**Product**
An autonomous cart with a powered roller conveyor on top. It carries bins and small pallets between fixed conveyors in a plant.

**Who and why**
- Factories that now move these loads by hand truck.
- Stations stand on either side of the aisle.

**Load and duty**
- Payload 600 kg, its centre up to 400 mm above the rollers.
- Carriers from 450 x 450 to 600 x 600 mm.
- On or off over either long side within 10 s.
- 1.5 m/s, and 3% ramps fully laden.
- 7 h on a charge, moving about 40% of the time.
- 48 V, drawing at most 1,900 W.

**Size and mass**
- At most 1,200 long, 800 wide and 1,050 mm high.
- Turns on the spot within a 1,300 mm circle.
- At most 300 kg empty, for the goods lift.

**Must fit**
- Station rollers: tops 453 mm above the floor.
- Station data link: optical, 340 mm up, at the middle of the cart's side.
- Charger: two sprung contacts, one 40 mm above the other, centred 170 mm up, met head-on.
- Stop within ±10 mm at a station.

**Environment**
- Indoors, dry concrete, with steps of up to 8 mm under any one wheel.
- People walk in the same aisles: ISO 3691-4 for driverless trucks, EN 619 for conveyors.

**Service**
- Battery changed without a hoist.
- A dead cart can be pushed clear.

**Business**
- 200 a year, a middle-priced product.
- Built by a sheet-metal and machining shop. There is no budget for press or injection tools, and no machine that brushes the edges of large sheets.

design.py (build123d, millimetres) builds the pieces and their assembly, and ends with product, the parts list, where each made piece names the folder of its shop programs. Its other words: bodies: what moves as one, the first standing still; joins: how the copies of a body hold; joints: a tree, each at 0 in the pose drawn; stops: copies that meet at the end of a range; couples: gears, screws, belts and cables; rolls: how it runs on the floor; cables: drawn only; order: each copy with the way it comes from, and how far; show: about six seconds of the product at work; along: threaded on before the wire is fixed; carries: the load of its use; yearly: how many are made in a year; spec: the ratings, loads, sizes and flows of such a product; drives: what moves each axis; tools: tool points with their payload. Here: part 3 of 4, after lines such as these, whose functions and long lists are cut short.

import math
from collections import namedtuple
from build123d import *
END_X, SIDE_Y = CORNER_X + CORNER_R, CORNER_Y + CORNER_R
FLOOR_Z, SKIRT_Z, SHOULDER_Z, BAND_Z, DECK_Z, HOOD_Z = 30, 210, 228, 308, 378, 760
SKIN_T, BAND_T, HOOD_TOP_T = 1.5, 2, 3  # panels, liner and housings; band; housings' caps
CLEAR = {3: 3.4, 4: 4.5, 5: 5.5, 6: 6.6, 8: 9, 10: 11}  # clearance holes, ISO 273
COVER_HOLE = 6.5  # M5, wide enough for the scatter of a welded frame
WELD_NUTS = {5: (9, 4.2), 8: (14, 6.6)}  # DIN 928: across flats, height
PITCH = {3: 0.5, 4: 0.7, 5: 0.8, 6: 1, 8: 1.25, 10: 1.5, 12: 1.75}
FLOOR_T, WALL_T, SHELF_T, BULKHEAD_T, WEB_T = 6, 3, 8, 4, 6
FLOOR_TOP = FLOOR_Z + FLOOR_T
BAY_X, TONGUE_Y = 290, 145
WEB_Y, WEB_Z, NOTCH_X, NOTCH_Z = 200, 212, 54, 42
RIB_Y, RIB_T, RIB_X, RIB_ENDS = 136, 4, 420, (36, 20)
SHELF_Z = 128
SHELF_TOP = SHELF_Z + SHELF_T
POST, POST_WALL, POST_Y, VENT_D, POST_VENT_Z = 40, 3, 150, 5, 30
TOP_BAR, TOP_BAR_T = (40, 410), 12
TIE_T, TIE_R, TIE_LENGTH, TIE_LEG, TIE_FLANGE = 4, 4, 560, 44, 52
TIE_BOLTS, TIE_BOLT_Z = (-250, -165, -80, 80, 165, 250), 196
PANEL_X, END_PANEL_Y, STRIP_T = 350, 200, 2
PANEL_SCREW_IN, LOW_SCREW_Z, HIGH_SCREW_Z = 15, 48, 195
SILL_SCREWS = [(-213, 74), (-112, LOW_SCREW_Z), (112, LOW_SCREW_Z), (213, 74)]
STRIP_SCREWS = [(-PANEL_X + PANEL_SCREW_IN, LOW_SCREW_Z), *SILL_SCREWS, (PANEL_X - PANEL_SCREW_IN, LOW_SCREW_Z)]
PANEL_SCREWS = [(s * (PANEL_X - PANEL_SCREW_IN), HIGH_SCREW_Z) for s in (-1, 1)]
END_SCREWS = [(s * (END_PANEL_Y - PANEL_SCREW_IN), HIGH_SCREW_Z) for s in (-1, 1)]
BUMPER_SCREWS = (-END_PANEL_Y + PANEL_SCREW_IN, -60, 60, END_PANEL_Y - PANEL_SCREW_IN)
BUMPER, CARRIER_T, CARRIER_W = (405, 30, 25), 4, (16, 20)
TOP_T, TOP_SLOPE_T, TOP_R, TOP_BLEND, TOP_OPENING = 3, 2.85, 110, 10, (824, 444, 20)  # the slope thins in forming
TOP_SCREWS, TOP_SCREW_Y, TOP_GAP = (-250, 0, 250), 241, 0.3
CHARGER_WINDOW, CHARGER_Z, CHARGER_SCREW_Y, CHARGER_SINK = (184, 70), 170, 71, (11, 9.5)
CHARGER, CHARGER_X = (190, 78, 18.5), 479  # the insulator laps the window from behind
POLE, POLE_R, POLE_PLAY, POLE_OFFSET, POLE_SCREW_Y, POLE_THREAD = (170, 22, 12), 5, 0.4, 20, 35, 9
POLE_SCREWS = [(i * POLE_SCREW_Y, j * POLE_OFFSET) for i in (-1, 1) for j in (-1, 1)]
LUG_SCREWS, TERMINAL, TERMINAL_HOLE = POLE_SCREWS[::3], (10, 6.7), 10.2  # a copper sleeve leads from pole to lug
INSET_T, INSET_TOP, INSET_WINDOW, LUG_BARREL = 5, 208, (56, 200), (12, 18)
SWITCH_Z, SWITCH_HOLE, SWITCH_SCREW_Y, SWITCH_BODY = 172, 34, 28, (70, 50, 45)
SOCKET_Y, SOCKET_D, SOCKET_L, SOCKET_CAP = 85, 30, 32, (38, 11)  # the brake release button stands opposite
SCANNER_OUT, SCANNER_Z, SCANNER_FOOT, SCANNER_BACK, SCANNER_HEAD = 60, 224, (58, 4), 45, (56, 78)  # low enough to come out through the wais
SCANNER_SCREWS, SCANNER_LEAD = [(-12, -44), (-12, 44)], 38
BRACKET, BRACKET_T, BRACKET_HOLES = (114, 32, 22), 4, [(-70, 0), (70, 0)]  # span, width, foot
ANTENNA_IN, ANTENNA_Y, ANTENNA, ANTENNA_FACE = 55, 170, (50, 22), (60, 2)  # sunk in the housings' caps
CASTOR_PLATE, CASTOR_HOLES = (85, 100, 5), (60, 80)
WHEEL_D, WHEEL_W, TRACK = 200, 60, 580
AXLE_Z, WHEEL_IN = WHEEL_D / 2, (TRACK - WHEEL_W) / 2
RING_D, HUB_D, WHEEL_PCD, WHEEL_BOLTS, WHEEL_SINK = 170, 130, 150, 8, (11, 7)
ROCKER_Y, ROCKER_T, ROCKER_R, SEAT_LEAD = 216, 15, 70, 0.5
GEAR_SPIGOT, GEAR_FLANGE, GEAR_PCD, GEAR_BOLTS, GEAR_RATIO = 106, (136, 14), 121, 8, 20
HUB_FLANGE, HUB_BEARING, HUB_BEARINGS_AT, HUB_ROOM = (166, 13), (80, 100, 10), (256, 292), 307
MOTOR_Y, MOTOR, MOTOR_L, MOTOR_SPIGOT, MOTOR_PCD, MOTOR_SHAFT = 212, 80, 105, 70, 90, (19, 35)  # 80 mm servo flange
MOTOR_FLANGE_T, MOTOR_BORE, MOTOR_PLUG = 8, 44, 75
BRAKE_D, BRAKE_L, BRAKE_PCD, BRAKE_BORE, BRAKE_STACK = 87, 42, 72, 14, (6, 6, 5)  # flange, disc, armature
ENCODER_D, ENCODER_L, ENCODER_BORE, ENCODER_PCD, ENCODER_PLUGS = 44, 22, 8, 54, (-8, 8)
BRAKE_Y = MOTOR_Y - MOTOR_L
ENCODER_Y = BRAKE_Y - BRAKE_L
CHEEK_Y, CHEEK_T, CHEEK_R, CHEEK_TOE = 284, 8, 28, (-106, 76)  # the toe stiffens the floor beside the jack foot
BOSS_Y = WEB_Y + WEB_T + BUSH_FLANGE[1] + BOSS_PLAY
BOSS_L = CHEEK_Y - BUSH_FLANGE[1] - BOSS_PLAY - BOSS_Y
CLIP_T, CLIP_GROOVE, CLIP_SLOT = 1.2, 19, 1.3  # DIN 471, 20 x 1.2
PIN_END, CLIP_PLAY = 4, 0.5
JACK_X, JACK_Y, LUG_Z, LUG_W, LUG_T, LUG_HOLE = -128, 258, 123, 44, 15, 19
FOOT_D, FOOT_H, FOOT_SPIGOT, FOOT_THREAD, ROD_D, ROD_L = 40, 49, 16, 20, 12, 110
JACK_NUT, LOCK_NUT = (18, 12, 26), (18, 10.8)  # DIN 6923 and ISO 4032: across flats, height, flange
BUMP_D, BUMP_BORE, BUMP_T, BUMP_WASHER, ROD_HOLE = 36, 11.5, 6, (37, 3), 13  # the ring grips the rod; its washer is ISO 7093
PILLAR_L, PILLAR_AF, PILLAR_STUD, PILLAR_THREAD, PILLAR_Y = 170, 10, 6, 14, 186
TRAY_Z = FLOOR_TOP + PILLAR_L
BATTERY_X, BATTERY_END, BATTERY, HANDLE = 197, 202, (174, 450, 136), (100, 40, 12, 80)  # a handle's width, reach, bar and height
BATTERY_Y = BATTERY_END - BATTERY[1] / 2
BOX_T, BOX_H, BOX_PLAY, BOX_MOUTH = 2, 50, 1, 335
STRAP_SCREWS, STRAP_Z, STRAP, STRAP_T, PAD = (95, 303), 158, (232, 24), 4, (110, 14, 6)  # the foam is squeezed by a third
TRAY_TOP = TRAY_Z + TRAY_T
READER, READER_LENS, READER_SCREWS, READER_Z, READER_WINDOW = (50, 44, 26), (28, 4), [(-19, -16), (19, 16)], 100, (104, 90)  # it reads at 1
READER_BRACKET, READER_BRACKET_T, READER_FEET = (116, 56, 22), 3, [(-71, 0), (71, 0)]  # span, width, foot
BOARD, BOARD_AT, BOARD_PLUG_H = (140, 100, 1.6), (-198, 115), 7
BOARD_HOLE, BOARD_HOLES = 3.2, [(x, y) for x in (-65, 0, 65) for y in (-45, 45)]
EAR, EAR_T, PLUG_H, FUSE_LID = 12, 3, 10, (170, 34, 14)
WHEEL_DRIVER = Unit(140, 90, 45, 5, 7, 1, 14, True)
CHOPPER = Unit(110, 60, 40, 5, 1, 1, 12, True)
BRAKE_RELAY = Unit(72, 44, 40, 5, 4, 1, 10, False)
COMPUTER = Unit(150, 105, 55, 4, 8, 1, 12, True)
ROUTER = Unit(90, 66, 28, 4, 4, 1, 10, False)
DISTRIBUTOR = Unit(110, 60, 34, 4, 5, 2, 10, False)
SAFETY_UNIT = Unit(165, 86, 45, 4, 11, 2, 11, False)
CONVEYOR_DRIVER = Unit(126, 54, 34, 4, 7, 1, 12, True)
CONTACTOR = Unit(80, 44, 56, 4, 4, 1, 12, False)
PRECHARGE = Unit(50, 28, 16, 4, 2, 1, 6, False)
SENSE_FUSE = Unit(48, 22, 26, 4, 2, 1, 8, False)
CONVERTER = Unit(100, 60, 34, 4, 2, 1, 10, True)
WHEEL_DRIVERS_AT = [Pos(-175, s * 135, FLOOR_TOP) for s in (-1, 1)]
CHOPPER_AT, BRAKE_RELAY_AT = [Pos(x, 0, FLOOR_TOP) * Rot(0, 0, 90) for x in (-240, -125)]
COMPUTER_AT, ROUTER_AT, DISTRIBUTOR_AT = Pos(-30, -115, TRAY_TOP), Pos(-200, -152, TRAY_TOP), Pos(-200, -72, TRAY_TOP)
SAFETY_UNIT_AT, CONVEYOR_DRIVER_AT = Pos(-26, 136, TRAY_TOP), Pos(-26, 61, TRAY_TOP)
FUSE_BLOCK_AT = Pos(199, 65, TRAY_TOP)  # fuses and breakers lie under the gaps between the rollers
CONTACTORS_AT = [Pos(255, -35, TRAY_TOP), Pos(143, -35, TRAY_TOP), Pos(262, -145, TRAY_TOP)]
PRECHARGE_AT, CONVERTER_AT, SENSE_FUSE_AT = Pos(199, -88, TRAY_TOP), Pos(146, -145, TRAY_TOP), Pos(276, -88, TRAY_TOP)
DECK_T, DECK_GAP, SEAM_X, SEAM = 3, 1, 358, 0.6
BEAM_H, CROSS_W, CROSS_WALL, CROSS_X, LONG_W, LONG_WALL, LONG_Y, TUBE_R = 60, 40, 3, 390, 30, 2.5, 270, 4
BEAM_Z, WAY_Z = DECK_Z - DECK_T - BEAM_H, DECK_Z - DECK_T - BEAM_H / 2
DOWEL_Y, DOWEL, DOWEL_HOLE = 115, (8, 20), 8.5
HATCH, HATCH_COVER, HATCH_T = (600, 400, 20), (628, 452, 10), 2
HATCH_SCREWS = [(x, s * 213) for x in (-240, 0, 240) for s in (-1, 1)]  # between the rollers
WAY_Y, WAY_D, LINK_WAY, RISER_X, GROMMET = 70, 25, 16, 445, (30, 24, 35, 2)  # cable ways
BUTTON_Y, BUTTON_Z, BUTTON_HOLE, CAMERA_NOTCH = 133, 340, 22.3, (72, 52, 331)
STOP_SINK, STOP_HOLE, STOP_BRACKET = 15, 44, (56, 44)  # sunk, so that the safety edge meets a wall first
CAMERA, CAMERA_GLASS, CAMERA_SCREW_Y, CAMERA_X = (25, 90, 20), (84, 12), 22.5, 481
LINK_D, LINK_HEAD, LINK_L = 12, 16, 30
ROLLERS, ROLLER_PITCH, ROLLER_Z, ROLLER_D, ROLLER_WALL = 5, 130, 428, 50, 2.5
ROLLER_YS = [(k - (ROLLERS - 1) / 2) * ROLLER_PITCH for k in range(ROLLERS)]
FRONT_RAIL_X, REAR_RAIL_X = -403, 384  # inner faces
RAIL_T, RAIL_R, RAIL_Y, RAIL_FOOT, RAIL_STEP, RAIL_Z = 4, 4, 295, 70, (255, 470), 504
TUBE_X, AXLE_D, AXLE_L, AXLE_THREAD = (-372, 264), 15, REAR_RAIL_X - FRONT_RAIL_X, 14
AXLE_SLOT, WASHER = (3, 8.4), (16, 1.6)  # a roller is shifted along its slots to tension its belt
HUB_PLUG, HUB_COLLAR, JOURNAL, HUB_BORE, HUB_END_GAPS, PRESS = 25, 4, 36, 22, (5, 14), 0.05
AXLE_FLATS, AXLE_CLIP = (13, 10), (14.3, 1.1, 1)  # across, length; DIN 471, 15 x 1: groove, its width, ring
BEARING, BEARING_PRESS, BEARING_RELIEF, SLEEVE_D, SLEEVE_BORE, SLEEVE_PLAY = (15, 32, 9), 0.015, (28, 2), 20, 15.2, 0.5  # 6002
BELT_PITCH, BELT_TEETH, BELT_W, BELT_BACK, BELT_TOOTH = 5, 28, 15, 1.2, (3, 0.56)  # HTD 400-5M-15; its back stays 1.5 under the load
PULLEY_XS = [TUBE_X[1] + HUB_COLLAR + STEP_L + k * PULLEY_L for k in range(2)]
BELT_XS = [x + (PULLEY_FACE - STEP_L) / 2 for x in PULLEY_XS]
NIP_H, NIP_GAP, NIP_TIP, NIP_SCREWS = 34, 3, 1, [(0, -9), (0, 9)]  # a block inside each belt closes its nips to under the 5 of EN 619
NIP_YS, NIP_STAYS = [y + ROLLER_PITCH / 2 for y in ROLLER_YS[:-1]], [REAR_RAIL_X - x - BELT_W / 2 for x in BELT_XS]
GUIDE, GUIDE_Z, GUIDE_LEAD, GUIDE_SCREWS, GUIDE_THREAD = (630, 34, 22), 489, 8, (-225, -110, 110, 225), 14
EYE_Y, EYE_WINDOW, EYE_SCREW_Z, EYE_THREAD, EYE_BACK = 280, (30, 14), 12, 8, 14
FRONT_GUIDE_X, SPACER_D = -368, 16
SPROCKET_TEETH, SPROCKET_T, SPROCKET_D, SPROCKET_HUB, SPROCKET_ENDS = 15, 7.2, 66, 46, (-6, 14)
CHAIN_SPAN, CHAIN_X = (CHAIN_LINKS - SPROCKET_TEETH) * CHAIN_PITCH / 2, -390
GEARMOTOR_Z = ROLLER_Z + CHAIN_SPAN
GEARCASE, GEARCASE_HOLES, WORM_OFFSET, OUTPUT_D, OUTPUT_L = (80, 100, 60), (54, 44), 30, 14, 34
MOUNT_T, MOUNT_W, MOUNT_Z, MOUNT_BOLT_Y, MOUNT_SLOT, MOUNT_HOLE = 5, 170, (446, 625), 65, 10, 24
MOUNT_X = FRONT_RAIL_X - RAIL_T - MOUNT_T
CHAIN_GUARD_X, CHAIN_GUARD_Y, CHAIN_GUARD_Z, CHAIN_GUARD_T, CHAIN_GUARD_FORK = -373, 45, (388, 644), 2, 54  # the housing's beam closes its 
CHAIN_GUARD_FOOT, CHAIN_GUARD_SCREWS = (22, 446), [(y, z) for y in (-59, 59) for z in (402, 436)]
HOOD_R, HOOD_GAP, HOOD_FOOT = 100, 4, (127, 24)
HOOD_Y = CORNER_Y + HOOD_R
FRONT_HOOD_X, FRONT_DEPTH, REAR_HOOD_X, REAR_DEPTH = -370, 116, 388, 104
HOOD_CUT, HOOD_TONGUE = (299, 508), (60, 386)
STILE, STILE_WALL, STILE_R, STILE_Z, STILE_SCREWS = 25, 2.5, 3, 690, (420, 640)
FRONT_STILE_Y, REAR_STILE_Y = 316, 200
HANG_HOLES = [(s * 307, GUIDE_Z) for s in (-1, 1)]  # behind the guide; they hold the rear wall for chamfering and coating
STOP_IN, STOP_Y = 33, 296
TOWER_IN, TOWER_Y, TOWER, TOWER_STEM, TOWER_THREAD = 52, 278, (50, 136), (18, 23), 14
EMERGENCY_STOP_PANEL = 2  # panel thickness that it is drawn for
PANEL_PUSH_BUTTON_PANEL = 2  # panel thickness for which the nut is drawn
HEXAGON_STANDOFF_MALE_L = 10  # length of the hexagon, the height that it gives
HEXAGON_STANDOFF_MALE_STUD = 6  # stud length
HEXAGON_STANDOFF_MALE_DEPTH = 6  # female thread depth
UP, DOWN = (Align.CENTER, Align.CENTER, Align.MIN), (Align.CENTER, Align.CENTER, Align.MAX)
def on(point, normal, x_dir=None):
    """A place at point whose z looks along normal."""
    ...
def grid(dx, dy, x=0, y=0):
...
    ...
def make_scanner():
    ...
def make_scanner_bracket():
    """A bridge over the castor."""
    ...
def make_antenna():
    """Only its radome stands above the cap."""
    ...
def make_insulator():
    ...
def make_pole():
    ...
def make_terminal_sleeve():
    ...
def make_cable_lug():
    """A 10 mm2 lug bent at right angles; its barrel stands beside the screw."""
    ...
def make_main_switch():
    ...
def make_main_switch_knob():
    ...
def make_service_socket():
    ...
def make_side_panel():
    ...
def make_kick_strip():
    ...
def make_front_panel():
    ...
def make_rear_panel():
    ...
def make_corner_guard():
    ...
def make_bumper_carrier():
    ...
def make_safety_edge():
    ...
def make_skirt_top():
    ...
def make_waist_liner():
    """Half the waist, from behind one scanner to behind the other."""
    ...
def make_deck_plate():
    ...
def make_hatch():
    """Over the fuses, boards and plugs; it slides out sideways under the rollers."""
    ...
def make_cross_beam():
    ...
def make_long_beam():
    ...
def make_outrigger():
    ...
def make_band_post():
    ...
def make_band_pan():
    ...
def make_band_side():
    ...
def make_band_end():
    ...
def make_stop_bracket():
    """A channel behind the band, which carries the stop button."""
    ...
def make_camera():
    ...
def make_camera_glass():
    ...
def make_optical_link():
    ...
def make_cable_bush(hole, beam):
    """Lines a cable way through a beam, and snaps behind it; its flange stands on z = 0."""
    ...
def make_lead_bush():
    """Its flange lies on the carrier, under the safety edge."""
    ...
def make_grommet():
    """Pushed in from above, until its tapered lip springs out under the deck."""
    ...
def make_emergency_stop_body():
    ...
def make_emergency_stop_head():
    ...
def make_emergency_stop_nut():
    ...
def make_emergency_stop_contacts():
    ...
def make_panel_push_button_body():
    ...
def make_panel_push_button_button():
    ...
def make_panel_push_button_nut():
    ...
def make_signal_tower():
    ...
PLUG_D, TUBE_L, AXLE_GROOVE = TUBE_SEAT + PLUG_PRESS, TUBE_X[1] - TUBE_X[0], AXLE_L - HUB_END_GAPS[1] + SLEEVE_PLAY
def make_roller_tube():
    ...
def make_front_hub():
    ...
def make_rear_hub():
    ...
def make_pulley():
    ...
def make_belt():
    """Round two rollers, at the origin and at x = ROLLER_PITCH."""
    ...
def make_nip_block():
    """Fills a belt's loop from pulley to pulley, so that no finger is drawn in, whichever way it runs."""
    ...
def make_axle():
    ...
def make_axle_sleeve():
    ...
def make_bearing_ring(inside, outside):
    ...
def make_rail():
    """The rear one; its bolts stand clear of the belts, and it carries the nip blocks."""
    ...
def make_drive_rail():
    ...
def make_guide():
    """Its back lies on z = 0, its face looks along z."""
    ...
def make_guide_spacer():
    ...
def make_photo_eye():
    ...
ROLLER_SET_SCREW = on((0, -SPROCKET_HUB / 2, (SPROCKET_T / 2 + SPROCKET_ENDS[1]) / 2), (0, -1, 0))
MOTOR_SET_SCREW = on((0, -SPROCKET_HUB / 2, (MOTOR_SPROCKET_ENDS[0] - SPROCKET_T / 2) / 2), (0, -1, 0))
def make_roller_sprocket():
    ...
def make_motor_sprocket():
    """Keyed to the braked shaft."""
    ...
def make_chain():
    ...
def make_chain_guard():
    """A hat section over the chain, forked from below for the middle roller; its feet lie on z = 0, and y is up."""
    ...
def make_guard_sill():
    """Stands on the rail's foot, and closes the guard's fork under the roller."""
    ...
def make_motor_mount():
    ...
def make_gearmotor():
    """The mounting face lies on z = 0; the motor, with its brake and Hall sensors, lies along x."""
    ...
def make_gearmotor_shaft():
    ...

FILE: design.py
# ---- End housings: the wall toward the rollers lies on x = 0, and the housing runs out along x
def hood_outline(depth, inset=0, mode=Mode.ADD):
    field(-2 * HOOD_R, depth - inset, inset - HOOD_Y, HOOD_Y - inset, HOOD_R - inset, mode)


def hood_shell(depth, screws):
    foot_y, foot_w = HOOD_FOOT
    with BuildPart() as shell:
        with BuildSketch(Plane.XY.offset(DECK_Z + HOOD_GAP)):
            hood_outline(depth)
            hood_outline(depth, SKIN_T, Mode.SUBTRACT)
            window(-3 * HOOD_R, SKIN_T, -HOOD_Y, HOOD_Y)
        extrude(amount=HOOD_Z - HOOD_TOP_T - DECK_Z - HOOD_GAP)
        for s in (-1, 1):
            block(depth - SKIN_T, depth, s * foot_y - foot_w / 2, s * foot_y + foot_w / 2, DECK_Z, DECK_Z + HOOD_GAP)
        if screws:
            cross_holes(COVER_HOLE, SKIN_T, [on((depth, y, z), (1, 0, 0)) for y, z in screws])
    return shell.part


def hood_wall(d, points, guard):
    with BuildPart() as wall:
        with BuildSketch():
            field(-HOOD_Y, HOOD_Y, DECK_Z, HOOD_Z - HOOD_TOP_T)
            window(-HOOD_CUT[0], HOOD_CUT[0], BAND_Z, HOOD_CUT[1], 3)
            holes(d, points)
            if guard:  # a tongue over the chain, forked for the middle roller
                field(-HOOD_TONGUE[0], HOOD_TONGUE[0], HOOD_TONGUE[1], HOOD_Z - 2 * HOOD_R, 3)
                with Locations((0, (BAND_Z + ROLLER_Z) / 2)):
                    SlotCenterToCenter(ROLLER_Z - BAND_Z, ROLLER_D + 2 * HOOD_GAP, rotation=90, mode=Mode.SUBTRACT)
        extrude(amount=SKIN_T)
    return wall.part


def hood_cap(depth, d, points, antenna_y):
    with BuildPart() as cap:
        with BuildSketch():
            hood_outline(depth)
            window(-3 * HOOD_R, 0, -HOOD_Y, HOOD_Y)
            holes(d, points)
            holes(ANTENNA[0] + 0.5, [(ANTENNA_IN, antenna_y)])
        extrude(amount=HOOD_TOP_T)
    return cap.part


FRONT_HOOD_SCREWS = [(s * FRONT_STILE_Y, z) for s in (-1, 1) for z in STILE_SCREWS]
REAR_HOOD_SCREWS = [(s * REAR_STILE_Y, z) for s in (-1, 1) for z in STILE_SCREWS]


def make_front_shell():
    return hood_shell(FRONT_DEPTH, [])


def make_rear_shell():
    return hood_shell(REAR_DEPTH, REAR_HOOD_SCREWS)


def make_front_wall():
    return hood_wall(COVER_HOLE, FRONT_HOOD_SCREWS, True)


def make_rear_wall():
    return hood_wall(CLEAR[4], HANG_HOLES, False)


def make_front_cap():
    return hood_cap(FRONT_DEPTH, BUTTON_HOLE, [(STOP_IN, -STOP_Y), (STOP_IN, STOP_Y)], ANTENNA_Y)


def make_rear_cap():
    return hood_cap(REAR_DEPTH, TOWER_STEM[0] + 0.3, [(TOWER_IN, TOWER_Y)], -ANTENNA_Y)


def make_stile():
    with BuildPart() as stile:
        extrude(tube_section(Plane.XY, STILE, STILE, STILE_WALL, STILE_R), STILE_Z - DECK_Z)
        cross_holes(CLEAR[5], STILE_WALL, [on((STILE / 2, 0, z - DECK_Z), (1, 0, 0)) for z in STILE_SCREWS])
    return stile.part


def hood_beam(stile_y):
    with BuildPart() as beam:
        extrude(tube_section(Plane.XZ, STILE, STILE, STILE_WALL, STILE_R), stile_y - STILE / 2, both=True)
        bore(VENT_D, -STILE, 0)
    return beam.part


def make_front_beam():
    return hood_beam(FRONT_STILE_Y)


def make_rear_beam():
    return hood_beam(REAR_STILE_Y)


# ---- Fasteners, to their standards
CAP_HEADS = {3: (5.5, 2.5), 4: (7, 3), 5: (8.5, 4), 6: (10, 5), 8: (13, 6), 10: (16, 8)}  # ISO 4762: head, key
BUTTON_HEADS = {3: (5.7, 1.65, 2), 4: (7.6, 2.2, 2.5), 5: (9.5, 2.75, 3), 6: (10.5, 3.3, 4)}  # ISO 7380: head, height, key
HEX_HEADS = {6: (10, 4), 8: (13, 5.3)}  # ISO 4017: across flats, height


def make_screw(standard, d, length):
    with BuildPart() as screw:
        barrel(d, -length, 0)
        chamfer(screw.edges().sort_by(Axis.Z)[0], min(0.12 * d, 0.6))
        if standard == "ISO4762":
            barrel(CAP_HEADS[d][0], 0, d)
            extrude(hexagon(CAP_HEADS[d][1], d), -0.55 * d, mode=Mode.SUBTRACT)
        elif standard == "ISO7380":
            head, height, key = BUTTON_HEADS[d]
            revolve(half_section([(0, 0), (head / 2, 0), (head / 2, 0.15 * height), (0.45 * head, 0.4 * height), (0.34 * head, 0.77 * height), (0.21 * head, height), (0, height)]), Axis.Z)
            extrude(hexagon(key, height), -0.6 * height, mode=Mode.SUBTRACT)
        else:
            extrude(hexagon(HEX_HEADS[d][0], 0), HEX_HEADS[d][1])
    return screw.part


def make_set_screw(shaft, hub):
    with BuildPart() as screw:
        barrel(4, (shaft - hub) / 2, 0)
        chamfer(screw.edges().sort_by(Axis.Z)[0], 0.7)
        extrude(hexagon(2, 0), -2.5, mode=Mode.SUBTRACT)
    return screw.part


def make_nut(d, af, height):
    with BuildPart() as nut:
        extrude(hexagon(af, 0), height)
        bore(d, 0, height)
    return nut.part


def make_nylon_nut():
    """ISO 7040, M8."""
    with BuildPart() as nut:
        extrude(hexagon(13, 0), 6.8)
        revolve(half_section([(0, 6.8), (6.1, 6.8), (5.2, 9.2), (0, 9.2)]), Axis.Z)
        bore(8, 0, 9.2)
    return nut.part


def make_weld_nut(d):
    af, height = WELD_NUTS[d]
    with BuildPart() as nut:
        Box(af, af, height, align=UP)
        chamfer(nut.edges().filter_by(Axis.Z), 0.6)
        bore(d, 0, height)
    return nut.part


def make_round(d, z0, z1, hole=0):
    with BuildPart() as part:
        barrel(d, z0, z1)
        if hole:
            bore(hole, z0, z1)
        else:
            chamfer(part.edges().filter_by(GeomType.CIRCLE), 0.8)
    return part.part


SCREWS = {  # screws of one head and thread differ by 4 or more in length, so that they are told apart at the bench
    "Castor screw": ("ISO4762", 8, 12), "Gearbox screw": ("ISO4762", 6, 25), "Motor screw": ("ISO4762", 6, 20), "Brake screw": ("ISO4762", 4, 50),
    "Encoder screw": ("ISO4762", 3, 8), "Wheel screw": ("ISO4762", 6, 65), "Tie bolt": ("ISO4017", 8, 12), "Floor screw": ("ISO4762", 5, 8),
    "Hatch screw": ("ISO7380", 5, 10), "Pillar screw": ("ISO4762", 6, 14), "Tray screw": ("ISO4762", 4, 8), "Board screw": ("ISO7380", 3, 6),
    "Scanner screw": ("ISO4762", 4, 8), "Bracket screw": ("ISO4762", 5, 14), "Pole screw": ("ISO4762", 5, 14), "Lug screw": ("ISO4762", 5, 14),
    "Charger screw": ("ISO4762", 5, 14), "Switch screw": ("ISO7380", 5, 10), "Panel screw": ("ISO7380", 5, 10), "Strip screw": ("ISO7380", 5, 14),
    "Bumper screw": ("ISO7380", 5, 14), "Liner screw": ("ISO7380", 4, 10), "Camera screw": ("ISO7380", 3, 6), "Pan screw": ("ISO7380", 5, 10),
    "Deck bolt": ("ISO4762", 10, 16), "Axle bolt": ("ISO4017", 8, 16), "Rail bolt": ("ISO4017", 8, 16), "Rear guide screw": ("ISO4762", 6, 14),
    "Front guide screw": ("ISO4762", 6, 50), "Eye screw": ("ISO4762", 3, 8), "Gearmotor screw": ("ISO4762", 6, 14), "Mount bolt": ("ISO4017", 8, 25),
    "Housing screw": ("ISO7380", 5, 10), "Strap screw": ("ISO4762", 6, 14), "Reader screw": ("ISO4762", 4, 8), "Guard screw": ("ISO7380", 5, 10),
    "Nip screw": ("ISO7380", 6, 25)}

# ---- Places of the covers and of the roller bed
SIDES = [half * on((0, -SIDE_Y, 0), (0, -1, 0)) for half in HALVES]  # the frame's outside; y is up
FRONT, REAR = on((-END_X, 0, 0), (-1, 0, 0), (0, -1, 0)), on((END_X, 0, 0), (1, 0, 0))
ENDS = [FRONT, REAR]
CHARGER_AT = on((-CHARGER_X, 0, CHARGER_Z), (-1, 0, 0), (0, -1, 0))
SWITCH_AT, SOCKET_AT = REAR * Pos(0, SWITCH_Z, 0), REAR * Pos(SOCKET_Y, SWITCH_Z, SKIN_T)
BATTERY_AT, STRAP_AT = Pos(BATTERY_X, BATTERY_Y, FLOOR_TOP + BOX_T), on((sum(STRAP_SCREWS) / 2, WEB_Y + WEB_T, STRAP_Z), (0, 1, 0))
READER_AT = Pos(0, 0, READER_Z + READER_LENS[1])
FRONT_HOOD, REAR_HOOD = Pos(FRONT_HOOD_X, 0, 0) * Rot(0, 0, 180), Pos(REAR_HOOD_X, 0, 0)
FRONT_STILE_X, REAR_STILE_X = [x - SKIN_T - WELD_NUTS[5][1] - STILE / 2 for x in (FRONT_HOOD_X, REAR_HOOD_X + REAR_DEPTH)]
STILES = [(x, s * y) for x, y in ((FRONT_STILE_X, FRONT_STILE_Y), (REAR_STILE_X, REAR_STILE_Y)) for s in (-1, 1)]
STOPS = [*(end * Pos(BUTTON_Y, BUTTON_Z, -STOP_SINK) * Rot(0, 0, 90) for end in ENDS), *(Pos(FRONT_HOOD_X - STOP_IN, s * STOP_Y, HOOD_Z) for s in (-1, 1))]
PUSHES = [*(end * Pos(-BUTTON_Y, BUTTON_Z, 0) for end in ENDS), REAR * Pos(-SOCKET_Y, SWITCH_Z, SKIN_T)]  # two resets and the brake release
ANTENNAS = [FRONT_HOOD * Pos(ANTENNA_IN, ANTENNA_Y, HOOD_Z), REAR_HOOD * Pos(ANTENNA_IN, -ANTENNA_Y, HOOD_Z)]
LINKS = [side * Pos(0, BUTTON_Z, 0) for side in SIDES]
CAMERAS = [half * Pos(-CAMERA_X, 0, BEAM_Z) for half in HALVES]
TOWER_AT = REAR_HOOD * Pos(TOWER_IN, TOWER_Y, HOOD_Z)
GUIDES = [on((FRONT_GUIDE_X, 0, GUIDE_Z), (1, 0, 0)), on((REAR_RAIL_X, 0, GUIDE_Z), (-1, 0, 0))]
EYES = [guide * Pos(s * EYE_Y, 0, 0) for guide in GUIDES for s in (-1, 1)]
NIPS = [on((BELT_XS[k % 2] + BELT_W / 2, y, ROLLER_Z), (-1, 0, 0)) for k, y in enumerate(NIP_YS)]  # z looks forward from the block's back
GEARMOTOR_AT = on((MOUNT_X, 0, GEARMOTOR_Z), (1, 0, 0))
ROLLER_SPROCKET_AT = on((CHAIN_X, 0, ROLLER_Z), (1, 0, 0)) * Rot(0, 0, 90)
MOTOR_SPROCKET_AT = on((CHAIN_X, 0, GEARMOTOR_Z), (1, 0, 0)) * Rot(0, 0, 270)
LUGS = [CHARGER_AT * on((x, y, CHARGER[2] - POLE[2] - TERMINAL[1]), (0, 0, -1), (-x, 0, 0)) for x, y in LUG_SCREWS]
BOARD_PLACE = Pos(*BOARD_AT, TRAY_TOP + HEXAGON_STANDOFF_MALE_L)
FLIP = Rot(180, 0, 0)
SILLS = [side * Pos(0, 0, -WALL_T / 2) * Rot(0, a, 0) * Pos(0, 0, -WALL_T / 2) for side in SIDES for a in (0, 180)]

COVER_NUTS = {  # each piece that covers are screwed to, with the places of its weld nuts
    **{f"Corner plate-{n}": [at * hole * Pos(0, 0, -WALL_T) * FLIP for hole in CORNER_SCREWS] for n, at in enumerate(QUARTERS, 1)},
    **{f"Side sill-{n}": [at * Pos(s * x, y, -WALL_T) * FLIP for x, y in SILL_SCREWS[2:]] for n, (at, s) in enumerate([(side, s) for side in SIDES for s in (1, -1)], 1)},
    **{f"End sill-{n}": [at * Pos(x, LOW_SCREW_Z, -WALL_T) * FLIP for x in BUMPER_SCREWS[1:3]] for n, at in enumerate(ENDS, 1)},
    **{f"Stile-{n}": [on((x + STILE / 2, y, z), (1, 0, 0)) for z in STILE_SCREWS] for n, (x, y) in enumerate(STILES, 1)},
    "Deck plate-1": [Pos(x, y, DECK_Z - DECK_T) * FLIP for x, y in HATCH_SCREWS]}


def rearward(x, y, z=ROLLER_Z):
    return on((x, y, z), (1, 0, 0))


def forward(x, y, z=ROLLER_Z):
    return on((x, y, z), (-1, 0, 0))


if __name__ == "__main__":
    screw = {name: make_screw(*size) for name, size in SCREWS.items()}
    web, bulkhead, rib, corner_plate, side_sill, end_sill, cheek = make_web(), make_bulkhead(), make_nose_rib(), make_corner_plate(), make_side_sill(), make_end_sill(), make_cheek()
    post, top_bar, web_tie, rocker, boss, lug, pin = make_post(), make_top_bar(), make_web_tie(), make_rocker(), make_rocker_boss(), make_jack_lug(), make_pivot_pin()
    foot, jack_nut, bump_ring, castor_pad, bush, circlip = make_jack_foot(), make_jack_nut(), make_bump_ring(), make_castor_pad(), make_pivot_bush(), make_circlip(CLIP_GROOVE, CLIP_T)
    wheel_ring, tread, housing, hub, sun, hub_bearing, seal = make_wheel_ring(), make_tread(), make_gearbox_housing(), make_gearbox_hub(), make_gearbox_input(), make_gearbox_bearing(), make_gearbox_seal()
    motor, rotor, brake, armature, brake_disc, encoder, encoder_disc = make_drive_motor(), make_drive_rotor(), make_brake_body(), make_brake_armature(), make_brake_disc(), make_encoder(), make_encoder_disc()
    castor_plate, castor_fork, castor_wheel = make_castor_plate(), make_castor_fork(), make_castor_wheel()
    pillar, short_pillar, standoff = make_pillar(PILLAR_L), make_pillar(TRAY_Z - SHELF_TOP), make_hexagon_standoff_male_standoff()
    wheel_driver, contactor, scanner, bracket, antenna = make_unit(WHEEL_DRIVER), make_unit(CONTACTOR), make_scanner(), make_scanner_bracket(), make_antenna()
    pole, cable_lug, side_panel, strip, guard, carrier, edge, liner = make_pole(), make_cable_lug(), make_side_panel(), make_kick_strip(), make_corner_guard(), make_bumper_carrier(), make_safety_edge(), make_waist_liner()
    cross_beam, long_beam, band_side, band_end, camera, glass, link, grommet = make_cross_beam(), make_long_beam(), make_band_side(), make_band_end(), make_camera(), make_camera_glass(), make_optical_link(), make_grommet()
    stop_body, stop_head, stop_contacts, stop_nut = make_emergency_stop_body(), make_emergency_stop_head(), make_emergency_stop_contacts(), make_emergency_stop_nut()
    push_body, push_cap, push_nut, link_nut = make_panel_push_button_body(), make_panel_push_button_button(), make_panel_push_button_nut(), make_nut(LINK_D, 17, 4)
    tube, front_hub, rear_hub, pulley, belt, axle, sleeve = make_roller_tube(), make_front_hub(), make_rear_hub(), make_pulley(), make_belt(), make_axle(), make_axle_sleeve()
    inner_ring, outer_ring = make_bearing_ring(BEARING[0], 20.4), make_bearing_ring(20.8, BEARING[1])
    axle_clip, guide, spacer, eye, stile = make_circlip(*AXLE_CLIP[::2]), make_guide(), make_guide_spacer(), make_photo_eye(), make_stile()
    rod, rod_nut, weld_nut, nut, washer, dowel = make_round(ROD_D, -ROD_L, 0), make_nut(ROD_D, *LOCK_NUT), make_weld_nut(8), make_nylon_nut(), make_round(WASHER[0], 0, WASHER[1], 8.4), make_round(DOWEL[0], 0, DOWEL[1])
    way_bush, link_bush, lead_bush = make_cable_bush(WAY_D, CROSS_W), make_cable_bush(LINK_WAY, LONG_W), make_lead_bush()
    cover_nut, outrigger, band_post, stop_bracket, terminal, antenna_nut = make_weld_nut(5), make_outrigger(), make_band_post(), make_stop_bracket(), make_terminal_sleeve(), make_nut(ANTENNA[0], 55, 6)
    bump_washer, nip_block = make_round(BUMP_WASHER[0], 0, BUMP_WASHER[1], ROD_HOLE), make_nip_block()
    long_stay, short_stay = [make_pillar(length) for length in NIP_STAYS]
    axle_ends = [*(forward(FRONT_RAIL_X - RAIL_T, y) for y in ROLLER_YS), *(rearward(REAR_RAIL_X + RAIL_T, y) for y in ROLLER_YS)]
    bearings = [place for y in ROLLER_YS for place in (rearward(FRONT_RAIL_X + HUB_END_GAPS[0], y), forward(REAR_RAIL_X - HUB_END_GAPS[1], y))]

    assembly = Compound(children=[
        Pos(0, 0, FLOOR_Z) * make_floor(),  # Floor-1
        *[on((0, y, 0), (0, -1, 0)) * web for y in (-WEB_Y, WEB_Y + WEB_T)],  # Web
        *[half * on((BAY_X, 0, 0), (1, 0, 0)) * bulkhead for half in HALVES[::-1]],  # Bulkhead
        Pos(0, 0, SHELF_Z) * make_nose_shelf(),  # Nose shelf-1
        HALVES[1] * Pos(0, 0, SHELF_Z) * make_shelf(),  # Shelf-1
        *[on((0, y, 0), (0, -1, 0)) * rib for y in (-RIB_Y, RIB_Y + RIB_T)],  # Nose rib
        *[quarter * corner_plate for quarter in QUARTERS],  # Corner plate
        *[at * side_sill for at in SILLS],  # Side sill
        *[end * Pos(0, 0, -WALL_T) * end_sill for end in ENDS],  # End sill
        *[on((0, y, 0), (0, -1, 0)) * cheek for y in (-CHEEK_Y, CHEEK_Y + CHEEK_T)],  # Cheek
        *[half * Pos(-CROSS_X, s * POST_Y, SHELF_TOP) * Rot(0, 0, 270) * post for half in HALVES for s in (-1, 1)],  # Post
        *[Pos(s * CROSS_X, 0, BEAM_Z - TOP_BAR_T) * top_bar for s in (-1, 1)],  # Top bar
        CHARGER_AT * Pos(0, 0, -INSET_T) * make_inset_plate(),  # Inset plate-1
        *[at * cover_nut for places in COVER_NUTS.values() for at in places],  # Cover nut
        *[at * Pos(0, 0, FLOOR_TOP) * foot for at in JACKS],  # Jack foot
        *[Pos(s * CROSS_X, DOWEL_Y, BEAM_Z - TOP_BAR_T) * dowel for s in (-1, 1)],  # Dowel
        *[at * castor_plate for at in CASTORS],  # Castor plate
        *[at * castor_fork for at in CASTORS],  # Castor fork
        *[at * wheel * castor_wheel for at in CASTORS for wheel in CASTOR_WHEELS],  # Castor wheel
        *[at * Pos(x, y, -CASTOR_PLATE[2]) * FLIP * screw["Castor screw"] for at in CASTORS for x, y in grid(*CASTOR_HOLES)],  # Castor screw
        *[on((0, y, AXLE_Z), (0, -1, 0)) * rocker for y in (-ROCKER_Y, ROCKER_Y + ROCKER_T)],  # Rocker
        *[at * Pos(0, 0, BOSS_Y) * boss for at in PIVOTS],  # Rocker boss
        *[at * castor_pad for at in CASTORS[:2]],  # Castor pad
        *[at * Pos(0, 0, LUG_Z) * half * lug for at, half in zip(JACKS, HALVES[::-1])],  # Jack lug
        *[at * Pos(0, 0, BOSS_Y) * end * bush for at in PIVOTS for end in (FLIP, Pos(0, 0, BOSS_L))],  # Pivot bush
        *[at * Pos(0, 0, WEB_Y - PIN_END) * pin for at in PIVOTS],  # Pivot pin
        *[at * Pos(0, 0, z) * circlip for at in PIVOTS for z in (WEB_Y - CLIP_PLAY - CLIP_SLOT, CHEEK_Y + CHEEK_T + CLIP_PLAY + CLIP_SLOT - CLIP_T)],  # Circlip
        *[at * Pos(0, 0, FLOOR_TOP + FOOT_H - FOOT_THREAD + 2 + ROD_L) * rod for at in JACKS],  # Jack rod
        *[at * Pos(0, 0, BUMP_T) * bump_washer for at in BUMPS],  # Bump washer
        *[at * bump_ring for at in BUMPS],  # Bump ring
        *[at * jack_nut for at in JACK_NUTS],  # Jack nut
        *[at * Pos(0, 0, JACK_NUT[1]) * rod_nut for at in JACK_NUTS],  # Lock nut
        *[at * housing for at in AXLES],  # Gearbox housing
        *[at * hub for at in AXLES],  # Gearbox hub
        *[at * sun for at in AXLES],  # Gearbox input
        *[at * Pos(0, 0, z) * hub_bearing for at in AXLES for z in HUB_BEARINGS_AT],  # Gearbox bearing
        *[at * Pos(0, 0, HUB_BEARINGS_AT[0] - 8) * seal for at in AXLES],  # Gearbox seal
        *[at * Pos(x, y, ROCKER_Y) * FLIP * screw["Gearbox screw"] for at in AXLES for x, y in ring_of(GEAR_PCD, GEAR_BOLTS, 180 / GEAR_BOLTS)],  # Gearbox screw
        *[at * Pos(0, 0, MOTOR_Y) * motor for at in AXLES],  # Drive motor
        *[at * Pos(0, 0, MOTOR_Y) * rotor for at in AXLES],  # Drive rotor
        *[at * Pos(x, y, MOTOR_Y - MOTOR_FLANGE_T) * FLIP * screw["Motor screw"] for at in AXLES for x, y in ring_of(MOTOR_PCD, 4, 45)],  # Motor screw
        *[at * Pos(0, 0, BRAKE_Y) * brake for at in AXLES],  # Brake body
        *[at * Pos(0, 0, BRAKE_Y) * armature for at in AXLES],  # Brake armature
        *[at * Pos(0, 0, BRAKE_Y) * brake_disc for at in AXLES],  # Brake disc
        *[at * Pos(x, y, ENCODER_Y) * FLIP * screw["Brake screw"] for at in AXLES for x, y in ring_of(BRAKE_PCD, 3, 270)],  # Brake screw
        *[at * Pos(0, 0, ENCODER_Y) * encoder for at in AXLES],  # Encoder
        *[at * Pos(0, 0, ENCODER_Y) * encoder_disc for at in AXLES],  # Encoder disc
        *[at * Pos(x, y, ENCODER_Y - 2) * FLIP * screw["Encoder screw"] for at in AXLES for x, y in ring_of(ENCODER_PCD, 2)],  # Encoder screw
        *[at * Pos(0, 0, WHEEL_IN) * wheel_ring for at in AXLES],  # Wheel ring
        *[at * Pos(0, 0, WHEEL_IN) * tread for at in AXLES],  # Tread
        *[at * Pos(x, y, WHEEL_IN + WHEEL_W - WHEEL_SINK[1]) * screw["Wheel screw"] for at in AXLES for x, y in ring_of(WHEEL_PCD, WHEEL_BOLTS)],  # Wheel screw
        *[half * Pos(0, -WEB_Y - WEB_T, SHOULDER_Z - TOP_T) * FLIP * web_tie for half in HALVES],  # Web tie
        *[half * on((x, -WEB_Y - WEB_T - TIE_T, TIE_BOLT_Z), (0, -1, 0)) * screw["Tie bolt"] for half in HALVES for x in TIE_BOLTS],  # Tie bolt
        *[at * wheel_driver for at in WHEEL_DRIVERS_AT],  # Wheel driver
        CHOPPER_AT * make_unit(CHOPPER),  # Brake chopper-1
        BRAKE_RELAY_AT * make_unit(BRAKE_RELAY),  # Brake relay-1
        Pos(0, 0, FLOOR_TOP) * make_reader_bracket(),  # Reader bracket-1
        READER_AT * make_code_reader(),  # Code reader-1
        *[READER_AT * Pos(x, y, -READER_BRACKET_T) * FLIP * screw["Reader screw"] for x, y in READER_SCREWS],  # Reader screw
        *[Pos(x, y, FLOOR_TOP + EAR_T) * screw["Floor screw"] for x, y in FLOOR_UNIT_SCREWS],  # Floor screw
        Pos(BATTERY_X, 0, FLOOR_TOP) * make_battery_box(),  # Battery box-1
        BATTERY_AT * make_battery(),  # Battery-1
        STRAP_AT * make_battery_strap(),  # Battery strap-1
        STRAP_AT * FLIP * make_strap_pad(),  # Strap pad-1
        *[on((x, WEB_Y + WEB_T + STRAP_T, STRAP_Z), (0, 1, 0)) * screw["Strap screw"] for x in STRAP_SCREWS],  # Strap screw
        *[Pos(x, y, FLOOR_TOP) * pillar for x, y in PILLARS[:6]],  # Pillar
        *[Pos(x, y, SHELF_TOP) * short_pillar for x, y in PILLARS[6:]],  # Short pillar
        Pos(0, 0, TRAY_Z) * make_tray(),  # Tray-1
        Pos(0, 0, TRAY_Z) * make_power_tray(),  # Power tray-1
        *[Pos(x, y, TRAY_TOP) * screw["Pillar screw"] for x, y in PILLARS],  # Pillar screw
        FUSE_BLOCK_AT * make_fuse_block(),  # Fuse block-1
        *[at * contactor for at in CONTACTORS_AT],  # Contactor
        PRECHARGE_AT * make_unit(PRECHARGE),  # Precharge resistor-1
        SENSE_FUSE_AT * make_unit(SENSE_FUSE),  # Sense fuse-1
        DISTRIBUTOR_AT * make_unit(DISTRIBUTOR),  # Distributor-1
        COMPUTER_AT * make_unit(COMPUTER),  # Computer-1
        ROUTER_AT * make_unit(ROUTER),  # Router-1
        CONVERTER_AT * make_unit(CONVERTER),  # Converter-1
        SAFETY_UNIT_AT * make_unit(SAFETY_UNIT),  # Safety controller-1
        CONVEYOR_DRIVER_AT * make_unit(CONVEYOR_DRIVER),  # Conveyor driver-1
        *[Pos(x, y, TRAY_TOP + EAR_T) * screw["Tray screw"] for x, y in TRAY_UNIT_SCREWS + POWER_UNIT_SCREWS],  # Tray screw
        *[Pos(x, y, TRAY_TOP) * standoff for x, y in STANDOFFS],  # Standoff
        BOARD_PLACE * make_io_board(),  # IO board-1
        *[BOARD_PLACE * Pos(x, y, BOARD[2]) * screw["Board screw"] for x, y in BOARD_HOLES],  # Board screw
        *[at * Pos(0, 0, SCANNER_Z) * scanner for at in SCANNERS],  # Scanner
        *[at * bracket for at in BRACKETS],  # Scanner bracket
        *[at * Pos(x, y, SCANNER_Z + SCANNER_FOOT[1]) * screw["Scanner screw"] for at in SCANNERS for x, y in SCANNER_SCREWS],  # Scanner screw
        *[at * Pos(x, y, BRACKET_T) * screw["Bracket screw"] for at in BRACKETS for x, y in BRACKET_HOLES],  # Bracket screw
        *[at * antenna for at in ANTENNAS],  # Antenna
        *[at * Pos(0, 0, -HOOD_TOP_T) * FLIP * antenna_nut for at in ANTENNAS],  # Antenna nut
        CHARGER_AT * make_insulator(),  # Insulator-1
        *[CHARGER_AT * Pos(0, s * POLE_OFFSET, CHARGER[2] - POLE[2]) * pole for s in (-1, 1)],  # Pole
        *[at * FLIP * terminal for at in LUGS],  # Terminal sleeve
        *[at * cable_lug for at in LUGS],  # Cable lug
        *[at * Pos(0, 0, 1) * screw["Lug screw"] for at in LUGS],  # Lug screw
        *[CHARGER_AT * Pos(x, y) * FLIP * screw["Pole screw"] for x, y in POLE_SCREWS if (x, y) not in LUG_SCREWS],  # Pole screw
        *[CHARGER_AT * Pos(s * CHARGER_SCREW_Y, 0, CHARGER[2] - CHARGER_SINK[1]) * screw["Charger screw"] for s in (-1, 1)],  # Charger screw
        SWITCH_AT * make_main_switch(),  # Main switch-1
        SWITCH_AT * make_main_switch_knob(),  # Main switch knob-1
        *[SWITCH_AT * Pos(s * SWITCH_SCREW_Y, 0, SKIN_T) * screw["Switch screw"] for s in (-1, 1)],  # Switch screw
        SOCKET_AT * make_service_socket(),  # Service socket-1
        SOCKET_AT * Pos(0, 0, -SKIN_T) * FLIP * make_nut(SOCKET_D, 36, 5),  # Socket nut-1
        *[side * side_panel for side in SIDES],  # Side panel
        *[side * Pos(0, 0, SKIN_T) * strip for side in SIDES],  # Kick strip
        FRONT * make_front_panel(),  # Front panel-1
        REAR * make_rear_panel(),  # Rear panel-1
        *[at * Pos(x, y, SKIN_T) * screw["Panel screw"] for at, points in zip(SIDES + ENDS, 2 * [PANEL_SCREWS] + 2 * [END_SCREWS]) for x, y in points],  # Panel screw
        *[side * Pos(x, y, SKIN_T + STRIP_T) * screw["Strip screw"] for side in SIDES for x, y in STRIP_SCREWS],  # Strip screw
        *[end * Pos(0, LOW_SCREW_Z, SKIN_T) * carrier for end in ENDS],  # Bumper carrier
        *[end * Pos(x, LOW_SCREW_Z, SKIN_T + CARRIER_T) * screw["Bumper screw"] for end in ENDS for x in BUMPER_SCREWS],  # Bumper screw
        *[end * Pos(0, LOW_SCREW_Z, SKIN_T) * edge for end in ENDS],  # Safety edge
        *[quarter * guard for quarter in QUARTERS[:2]],  # Corner guard
        Pos(0, 0, SKIRT_Z) * make_skirt_top(),  # Skirt top-1
        *[half * Pos(0, 0, SHOULDER_Z) * liner for half in HALVES],  # Waist liner
        *[half * Pos(x, -TOP_SCREW_Y, SHOULDER_Z + SKIN_T) * screw["Liner screw"] for half in HALVES for x in TOP_SCREWS],  # Liner screw
        Pos(0, 0, DECK_Z - DECK_T) * make_deck_plate(),  # Deck plate-1
        *[Pos(s * CROSS_X, 0, WAY_Z) * cross_beam for s in (-1, 1)],  # Cross beam
        *[half * Pos(0, -LONG_Y, WAY_Z) * long_beam for half in HALVES],  # Long beam
        *[Pos(CROSS_X + CROSS_W / 2, s * REAR_STILE_Y, WAY_Z) * outrigger for s in (-1, 1)],  # Outrigger
        *[Pos(x, y, BEAM_Z) * band_post for x, y in BAND_POSTS],  # Band post
        *[Pos(x, y, DECK_Z - DECK_T) * FLIP * weld_nut for x, y in RAIL_NUTS],  # Weld nut
        *[Pos(x, y, DECK_Z) * stile for x, y in STILES],  # Stile
        Pos(FRONT_STILE_X, 0, STILE_Z - STILE) * make_front_beam(),  # Front beam-1
        Pos(REAR_STILE_X, 0, STILE_Z - STILE) * make_rear_beam(),  # Rear beam-1
        *[Pos(x, y, DECK_Z - DECK_T) * grommet for x, y in RISERS],  # Grommet
        *[half * rearward(CROSS_W / 2 - CROSS_X, y, WAY_Z) * way_bush for half in HALVES for y in (-WAY_Y, 0, WAY_Y)],  # Way bush
        *[half * on((0, LONG_W / 2 - LONG_Y, BUTTON_Z), (0, 1, 0)) * link_bush for half in HALVES],  # Link bush
        *[end * Pos(0, LOW_SCREW_Z, SKIN_T + CARRIER_T) * lead_bush for end in ENDS],  # Lead bush
        *[Pos(x, y, BEAM_Z + CROSS_WALL) * screw["Deck bolt"] for x, y in DECK_BOLTS],  # Deck bolt
        Pos(0, 0, DECK_Z) * make_hatch(),  # Hatch-1
        *[Pos(x, y, DECK_Z + HATCH_T) * screw["Hatch screw"] for x, y in HATCH_SCREWS],  # Hatch screw
        Pos(0, 0, BEAM_Z - SKIN_T) * make_band_pan(),  # Band pan-1
        *[side * Pos(0, 0, -BAND_T) * band_side for side in SIDES],  # Band side
        *[half * band_end for half in HALVES],  # Band end
        *[Pos(x, y, BEAM_Z - SKIN_T) * FLIP * screw["Pan screw"] for x, y in BAND_POSTS],  # Pan screw
        *[at * camera for at in CAMERAS],  # Camera
        *[at * glass for at in CAMERAS],  # Camera glass
        *[at * Pos(0, s * CAMERA_SCREW_Y, -SKIN_T) * FLIP * screw["Camera screw"] for at in CAMERAS for s in (-1, 1)],  # Camera screw
        *[at * link for at in LINKS],  # Optical link
        *[at * Pos(0, 0, -BAND_T) * FLIP * link_nut for at in LINKS],  # Link nut
        *[end * Pos(BUTTON_Y, BUTTON_Z, -STOP_SINK - BAND_T) * stop_bracket for end in ENDS],  # Stop bracket
        *[at * stop_body for at in STOPS],  # Stop button
        *[at * stop_head for at in STOPS],  # Stop head
        *[at * Pos(0, 0, EMERGENCY_STOP_PANEL - t) * stop_nut for at, t in zip(STOPS, 2 * [BAND_T] + 2 * [HOOD_TOP_T])],  # Stop nut
        *[at * stop_contacts for at in STOPS],  # Stop contacts
        *[at * push_body for at in PUSHES],  # Push button
        *[at * push_cap for at in PUSHES],  # Push cap
        *[at * Pos(0, 0, PANEL_PUSH_BUTTON_PANEL - t) * push_nut for at, t in zip(PUSHES, (BAND_T, BAND_T, SKIN_T))],  # Push nut
        Pos(FRONT_RAIL_X - RAIL_T, 0, DECK_Z) * make_drive_rail(),  # Drive rail-1
        Pos(REAR_RAIL_X + RAIL_T, 0, DECK_Z) * HALVES[1] * make_rail(),  # Rail-1
        rearward(FRONT_RAIL_X, 0, 0) * make_chain_guard(),  # Chain guard-1
        rearward(CHAIN_GUARD_X - CHAIN_GUARD_T, 0, 0) * make_guard_sill(),  # Guard sill-1
        *[rearward(FRONT_RAIL_X + CHAIN_GUARD_T, y, z) * screw["Guard screw"] for y, z in CHAIN_GUARD_SCREWS],  # Guard screw
        *[Pos(x, y, DECK_Z + RAIL_T) * screw["Rail bolt"] for x, y in RAIL_NUTS],  # Rail bolt
        *[rearward(TUBE_X[0], y) * tube for y in ROLLER_YS],  # Roller tube
        *[forward(TUBE_X[0], y) * front_hub for y in ROLLER_YS],  # Front hub
        *[rearward(TUBE_X[1], y) * rear_hub for y in ROLLER_YS],  # Rear hub
        *[rearward(x, y) * Rot(0, 0, 90) * pulley for y in ROLLER_YS for x in PULLEY_XS],  # Pulley
        *[at * outer_ring for at in bearings],  # Bearing outer ring
        *[at * inner_ring for at in bearings],  # Bearing inner ring
        *[at * FLIP * sleeve for at in bearings[::2]],  # Axle sleeve
        *[rearward(FRONT_RAIL_X + AXLE_GROOVE, y) * axle_clip for y in ROLLER_YS],  # Axle clip
        *[rearward(FRONT_RAIL_X, y) * axle for y in ROLLER_YS],  # Axle
        *[at * washer for at in axle_ends],  # Axle washer
        *[at * Pos(0, 0, WASHER[1]) * screw["Axle bolt"] for at in axle_ends],  # Axle bolt

        *[rearward(BELT_XS[k % 2], y) * belt for k, y in enumerate(ROLLER_YS[:-1])],  # Belt
        *[at * nip_block for at in NIPS],  # Nip block
        *[at * Pos(x, y, -NIP_STAYS[0]) * long_stay for at in NIPS[::2] for x, y in NIP_SCREWS],  # Long stay
        *[at * Pos(x, y, -NIP_STAYS[1]) * short_stay for at in NIPS[1::2] for x, y in NIP_SCREWS],  # Short stay
        *[at * Pos(x, y, BELT_W) * screw["Nip screw"] for at in NIPS for x, y in NIP_SCREWS],  # Nip screw
        ROLLER_SPROCKET_AT * make_roller_sprocket(),  # Roller sprocket-1
        ROLLER_SPROCKET_AT * ROLLER_SET_SCREW * make_set_screw(JOURNAL, SPROCKET_HUB),  # Roller set screw-1
        MOTOR_SPROCKET_AT * make_motor_sprocket(),  # Motor sprocket-1
        MOTOR_SPROCKET_AT * MOTOR_SET_SCREW * make_set_screw(OUTPUT_D, SPROCKET_HUB),  # Motor set screw-1
        ROLLER_SPROCKET_AT * make_chain(),  # Chain-1
        rearward(MOUNT_X, 0, 0) * make_motor_mount(),  # Motor mount-1
        GEARMOTOR_AT * make_gearmotor(),  # Gearmotor-1
        GEARMOTOR_AT * Rot(0, 0, 270) * make_gearmotor_shaft(),  # Gearmotor shaft-1
        *[GEARMOTOR_AT * Pos(x, y, MOUNT_T) * screw["Gearmotor screw"] for x, y in grid(*GEARCASE_HOLES)],  # Gearmotor screw
        *[forward(MOUNT_X, s * MOUNT_BOLT_Y, GUIDE_Z) * washer for s in (-1, 1)],  # Mount washer
        *[forward(MOUNT_X - WASHER[1], s * MOUNT_BOLT_Y, GUIDE_Z) * screw["Mount bolt"] for s in (-1, 1)],  # Mount bolt
        *[rearward(FRONT_RAIL_X, s * MOUNT_BOLT_Y, GUIDE_Z) * nut for s in (-1, 1)],  # Mount nut
        *[at * guide for at in GUIDES],  # Guide
        *[rearward(FRONT_RAIL_X, y, GUIDE_Z) * spacer for y in GUIDE_SCREWS],  # Guide spacer
        *[forward(FRONT_RAIL_X - RAIL_T, y, GUIDE_Z) * screw["Front guide screw"] for y in GUIDE_SCREWS],  # Front guide screw
        *[rearward(REAR_RAIL_X + RAIL_T, y, GUIDE_Z) * screw["Rear guide screw"] for y in GUIDE_SCREWS],  # Rear guide screw
        *[at * eye for at in EYES],  # Photo eye
        *[at * Pos(0, s * EYE_SCREW_Z, -3) * FLIP * screw["Eye screw"] for at in EYES for s in (-1, 1)],  # Eye screw
        FRONT_HOOD * make_front_shell(),  # Front shell-1
        FRONT_HOOD * rearward(0, 0, 0) * make_front_wall(),  # Front wall-1
        FRONT_HOOD * Pos(0, 0, HOOD_Z - HOOD_TOP_T) * make_front_cap(),  # Front cap-1
        REAR_HOOD * make_rear_shell(),  # Rear shell-1
        REAR_HOOD * rearward(0, 0, 0) * make_rear_wall(),  # Rear wall-1
        REAR_HOOD * Pos(0, 0, HOOD_Z - HOOD_TOP_T) * make_rear_cap(),  # Rear cap-1
        *[rearward(x, y, z) * screw["Housing screw"] for x, points in ((FRONT_HOOD_X, FRONT_HOOD_SCREWS), (REAR_HOOD_X + REAR_DEPTH, REAR_HOOD_SCREWS)) for y, z in points],  # Housing screw
        TOWER_AT * make_signal_tower(),  # Signal tower-1
        TOWER_AT * Pos(0, 0, -HOOD_TOP_T) * FLIP * make_nut(TOWER_STEM[0], 24, 5),  # Tower nut-1
    ])

# ---- The product
WHITE, GREY, DARK, ZINC = "#f4f4f6 paint", "#97989c paint", "#3c3d40 plastic", "zinc steel"
STEEL, SHEET = "mild steel S235", "steel DC01"
MADE = {
    "Floor": ("structural steel S355", GREY),
    **dict.fromkeys(["Web", "Bulkhead", "Shelf", "Nose shelf", "Nose rib", "Corner plate", "Side sill", "End sill", "Cheek", "Post", "Top bar", "Inset plate", "Jack foot", "Battery box",
                     "Deck plate", "Cross beam", "Long beam", "Outrigger", "Band post", "Stile", "Front beam", "Rear beam", "Hatch", "Rail", "Drive rail", "Chain guard", "Guard sill", "Web tie", "Kick strip"], (STEEL, GREY)),
    **dict.fromkeys(["Rocker", "Rocker boss", "Castor pad", "Jack lug", "Battery strap", "Scanner bracket", "Reader bracket", "Motor mount",
                     "Roller tube", "Front hub", "Rear hub"], (STEEL, ZINC)),
    **dict.fromkeys(["Side panel", "Front panel", "Rear panel", "Band pan", "Band side", "Band end", "Stop bracket",
                     "Front shell", "Front wall", "Front cap", "Rear shell", "Rear wall", "Rear cap"], (SHEET, WHITE)),
    **dict.fromkeys(["Pulley", "Guide", "Guide spacer", "Axle sleeve", "Nip block"], ("aluminium 6061-T6", "aluminium")),
    "Waist liner": (SHEET, "#c4c4c8 paint"), "Skirt top": ("ABS", "#f4f4f6 plastic"), "Corner guard": ("ABS", DARK),
    **dict.fromkeys(["Tray", "Power tray"], ("aluminium 5052-H32", "aluminium")), "Bumper carrier": ("aluminium 6063-T6", "aluminium"),
    "Pivot pin": ("alloy steel 42CrMo4", "steel"), "Axle": ("hardened shaft steel", "steel"), "Bump ring": ("rubber NBR", "black rubber"),
    "Wheel ring": ("cast iron", "black paint"), "Tread": ("rubber", "black rubber"),
    "Insulator": ("phenolic laminate", "#c98468 plastic"), "Pole": ("copper", "copper"), "Terminal sleeve": ("copper", "copper"),
    "Strap pad": ("foam", "black rubber"), "IO board": ("FR4", "green plastic")}


def bought(name, material, finish, grams, *threads):
    return {"bought": name, "material": material, "finish": finish, "grams": grams, **({"threads": [t for group in threads for t in group]} if threads else {})}


def thread(d, z0, z1, points=((0, 0),), male=False, pitch=None):
    return [{"male": male, "d": d, "pitch": pitch or PITCH[d], "from": [x, y, z0], "to": [x, y, z1]} for x, y in points]


def bought_pillar(length, grams):
    return bought(f"male-female hexagon standoff M6 x {length:g} + {PILLAR_STUD}, {PILLAR_AF} across flats, steel", STEEL, ZINC, grams,
                  thread(6, 0, -PILLAR_STUD, male=True), thread(6, length, length - PILLAR_THREAD))


def set_screw_thread(place, shaft, hub):
    return [{"male": False, "d": 4, "pitch": PITCH[4], "from": list(place.position), "to": list((place * Pos(0, 0, (shaft - hub) / 2)).position)}]


GEARBOX = "planetary wheel hub gearbox 20:1, 120 N m, 8 kN radial, for an 80 mm servo flange"
SERVO = "brushless servo motor 48 V 750 W, 3000 rpm, 2.4 N m, 80 mm flange, rear shaft"
BRAKE = "spring-applied brake of the 4 N m size, sprung for 2 N m, 24 V 20 W, bore 14, 87 x 42, flange"
ENCODER = "hollow shaft safety encoder PL d, sine and cosine 1024, with commutation track and two sockets, 5 V, bore 8"
CASTOR = "heavy-duty twin-wheel swivel castor, top plate 100 x 85, two wheels 100 x 25 polyurethane on ball bearings, 350 kg"
GEARMOTOR = "right-angle gear motor 50:1, brushless 48 V 200 W, 60 rpm, 17 N m, 34 N m peak, Hall sensors and spring-applied holding brake 0.8 N m on the motor"
STOP = "low-profile emergency stop button 22 mm, head 40 x 13, twist release, 2 NC"
PUSH = "panel push button 22 mm, momentary, flush, 5 A, lit 24 V"
SWITCH = "battery main switch and circuit breaker 48 V 80 A"
DEPTH_CAMERA = "stereo depth camera 90 x 25 x 20, USB 5 V 3 W"
SOCKET = "panel socket for a service charger, two poles, 60 V 30 A, M30, with cap"
RADOME = "flush-mounted wireless antenna 2.4 and 5 GHz, M50, radome 60"
LINK = "optical data link for conveyor handshake, M12 barrel, 24 V"
BOUGHT = {
    **{name: {"bought": f"{standard} M{d}x{length}"} for name, (standard, d, length) in SCREWS.items()},
    "Charger screw": {"bought": "ISO4762 M5x14", "finish": "blackened steel"},
    "Panel screw": {"bought": "ISO7380 M5x10", "finish": ZINC}, "Strip screw": {"bought": "ISO7380 M5x14", "finish": ZINC}, "Nip screw": {"bought": "ISO7380 M6x25", "finish": ZINC},
    "Dowel": {"bought": "ISO2338 8x20"}, "Jack rod": {"bought": f"ROD M{ROD_D}x{ROD_L} class 8.8"}, "Lock nut": {"bought": "ISO4032 M12"},
    "Mount nut": {"bought": "ISO7040 M8"}, "Mount washer": {"bought": "ISO7089 M8"}, "Axle washer": {"bought": "ISO7089 M8"},
    "Motor set screw": {"bought": "ISO4026 M4x16"}, "Roller set screw": {"bought": "ISO4026 M4x5"},
    "Bearing inner ring": {"bought": "BEARING 6002"}, "Bearing outer ring": {"bought": "BEARING 6002"},
    "Weld nut": bought("square weld nut DIN 928 M8", STEEL, GREY, 7, thread(8, 0, WELD_NUTS[8][1])),
    "Cover nut": bought("square weld nut DIN 928 M5", STEEL, GREY, 2, thread(5, 0, WELD_NUTS[5][1])),
    "Pivot bush": bought("flanged composite bush 20 x 23 x 16.5, flange 30", "mild steel strip with sintered bronze and PTFE lining", "tin-plated steel", 16),
    "Circlip": bought("shaft circlip DIN 471 20 x 1.2, groove 19 x 1.3", "spring steel", "blackened spring steel", 1.3),
    "Axle clip": bought("shaft circlip DIN 471 15 x 1, groove 14.3 x 1.1", "spring steel", "blackened spring steel", 0.7),
    "Jack nut": bought("flange nut M12, smooth, class 8, zinc plated, DIN 6923", "steel, class 8", ZINC, 22.3, thread(ROD_D, 0, JACK_NUT[1])),
    "Bump washer": bought("large washer ISO 7093 M12, 13 x 37 x 3, zinc plated", STEEL, ZINC, 22),
    "Pillar": bought_pillar(PILLAR_L, 113), "Short pillar": bought_pillar(TRAY_Z - SHELF_TOP, 46),
    "Long stay": bought_pillar(NIP_STAYS[0], 66), "Short stay": bought_pillar(NIP_STAYS[1], 36),
    "Standoff": bought("male-female hexagon standoff M3 x 10 + 6, 5.5 across flats, brass", "brass", "brass", 2.2,
                       thread(3, -0.75, -HEXAGON_STANDOFF_MALE_STUD, male=True), thread(3, HEXAGON_STANDOFF_MALE_L, HEXAGON_STANDOFF_MALE_L - HEXAGON_STANDOFF_MALE_DEPTH)),
    "Grommet": {**bought("rubber grommet for a 30 mm hole, 30 x 24, 3 mm panel", "rubber", "black rubber", 3), "flexible": True},
    "Way bush": bought("nylon snap bush 25 x 23, 40 grip", "PA6", "black plastic", 4), "Link bush": bought("nylon snap bush 16 x 14, 30 grip", "PA6", "black plastic", 2),
    "Lead bush": bought("nylon cable bush 8 x 6 x 9.5, flange 10.5", "PA6", "black plastic", 0.4),
    "Castor plate": bought(CASTOR, "zinc steel", ZINC, 470), "Castor fork": bought(CASTOR, "zinc steel", ZINC, 530), "Castor wheel": bought(CASTOR, "polyurethane on aluminium", "#202022 plastic", 310),
    "Gearbox housing": bought(GEARBOX, "steel", "blackened steel", 2700, thread(6, MOTOR_Y, MOTOR_Y + 15, ring_of(MOTOR_PCD, 4, 45)),
                              thread(6, ROCKER_Y + ROCKER_T, ROCKER_Y + ROCKER_T + GEAR_FLANGE[1], ring_of(GEAR_PCD, GEAR_BOLTS, 180 / GEAR_BOLTS))),
    "Gearbox hub": bought(GEARBOX, "steel", "blackened steel", 2400, thread(6, WHEEL_IN, WHEEL_IN - HUB_FLANGE[1], ring_of(WHEEL_PCD, WHEEL_BOLTS))),
    "Gearbox input": bought(GEARBOX, "steel", "steel", 340), "Gearbox bearing": bought(GEARBOX, "steel", "steel", 150), "Gearbox seal": bought(GEARBOX, "rubber NBR", "black rubber", 20),
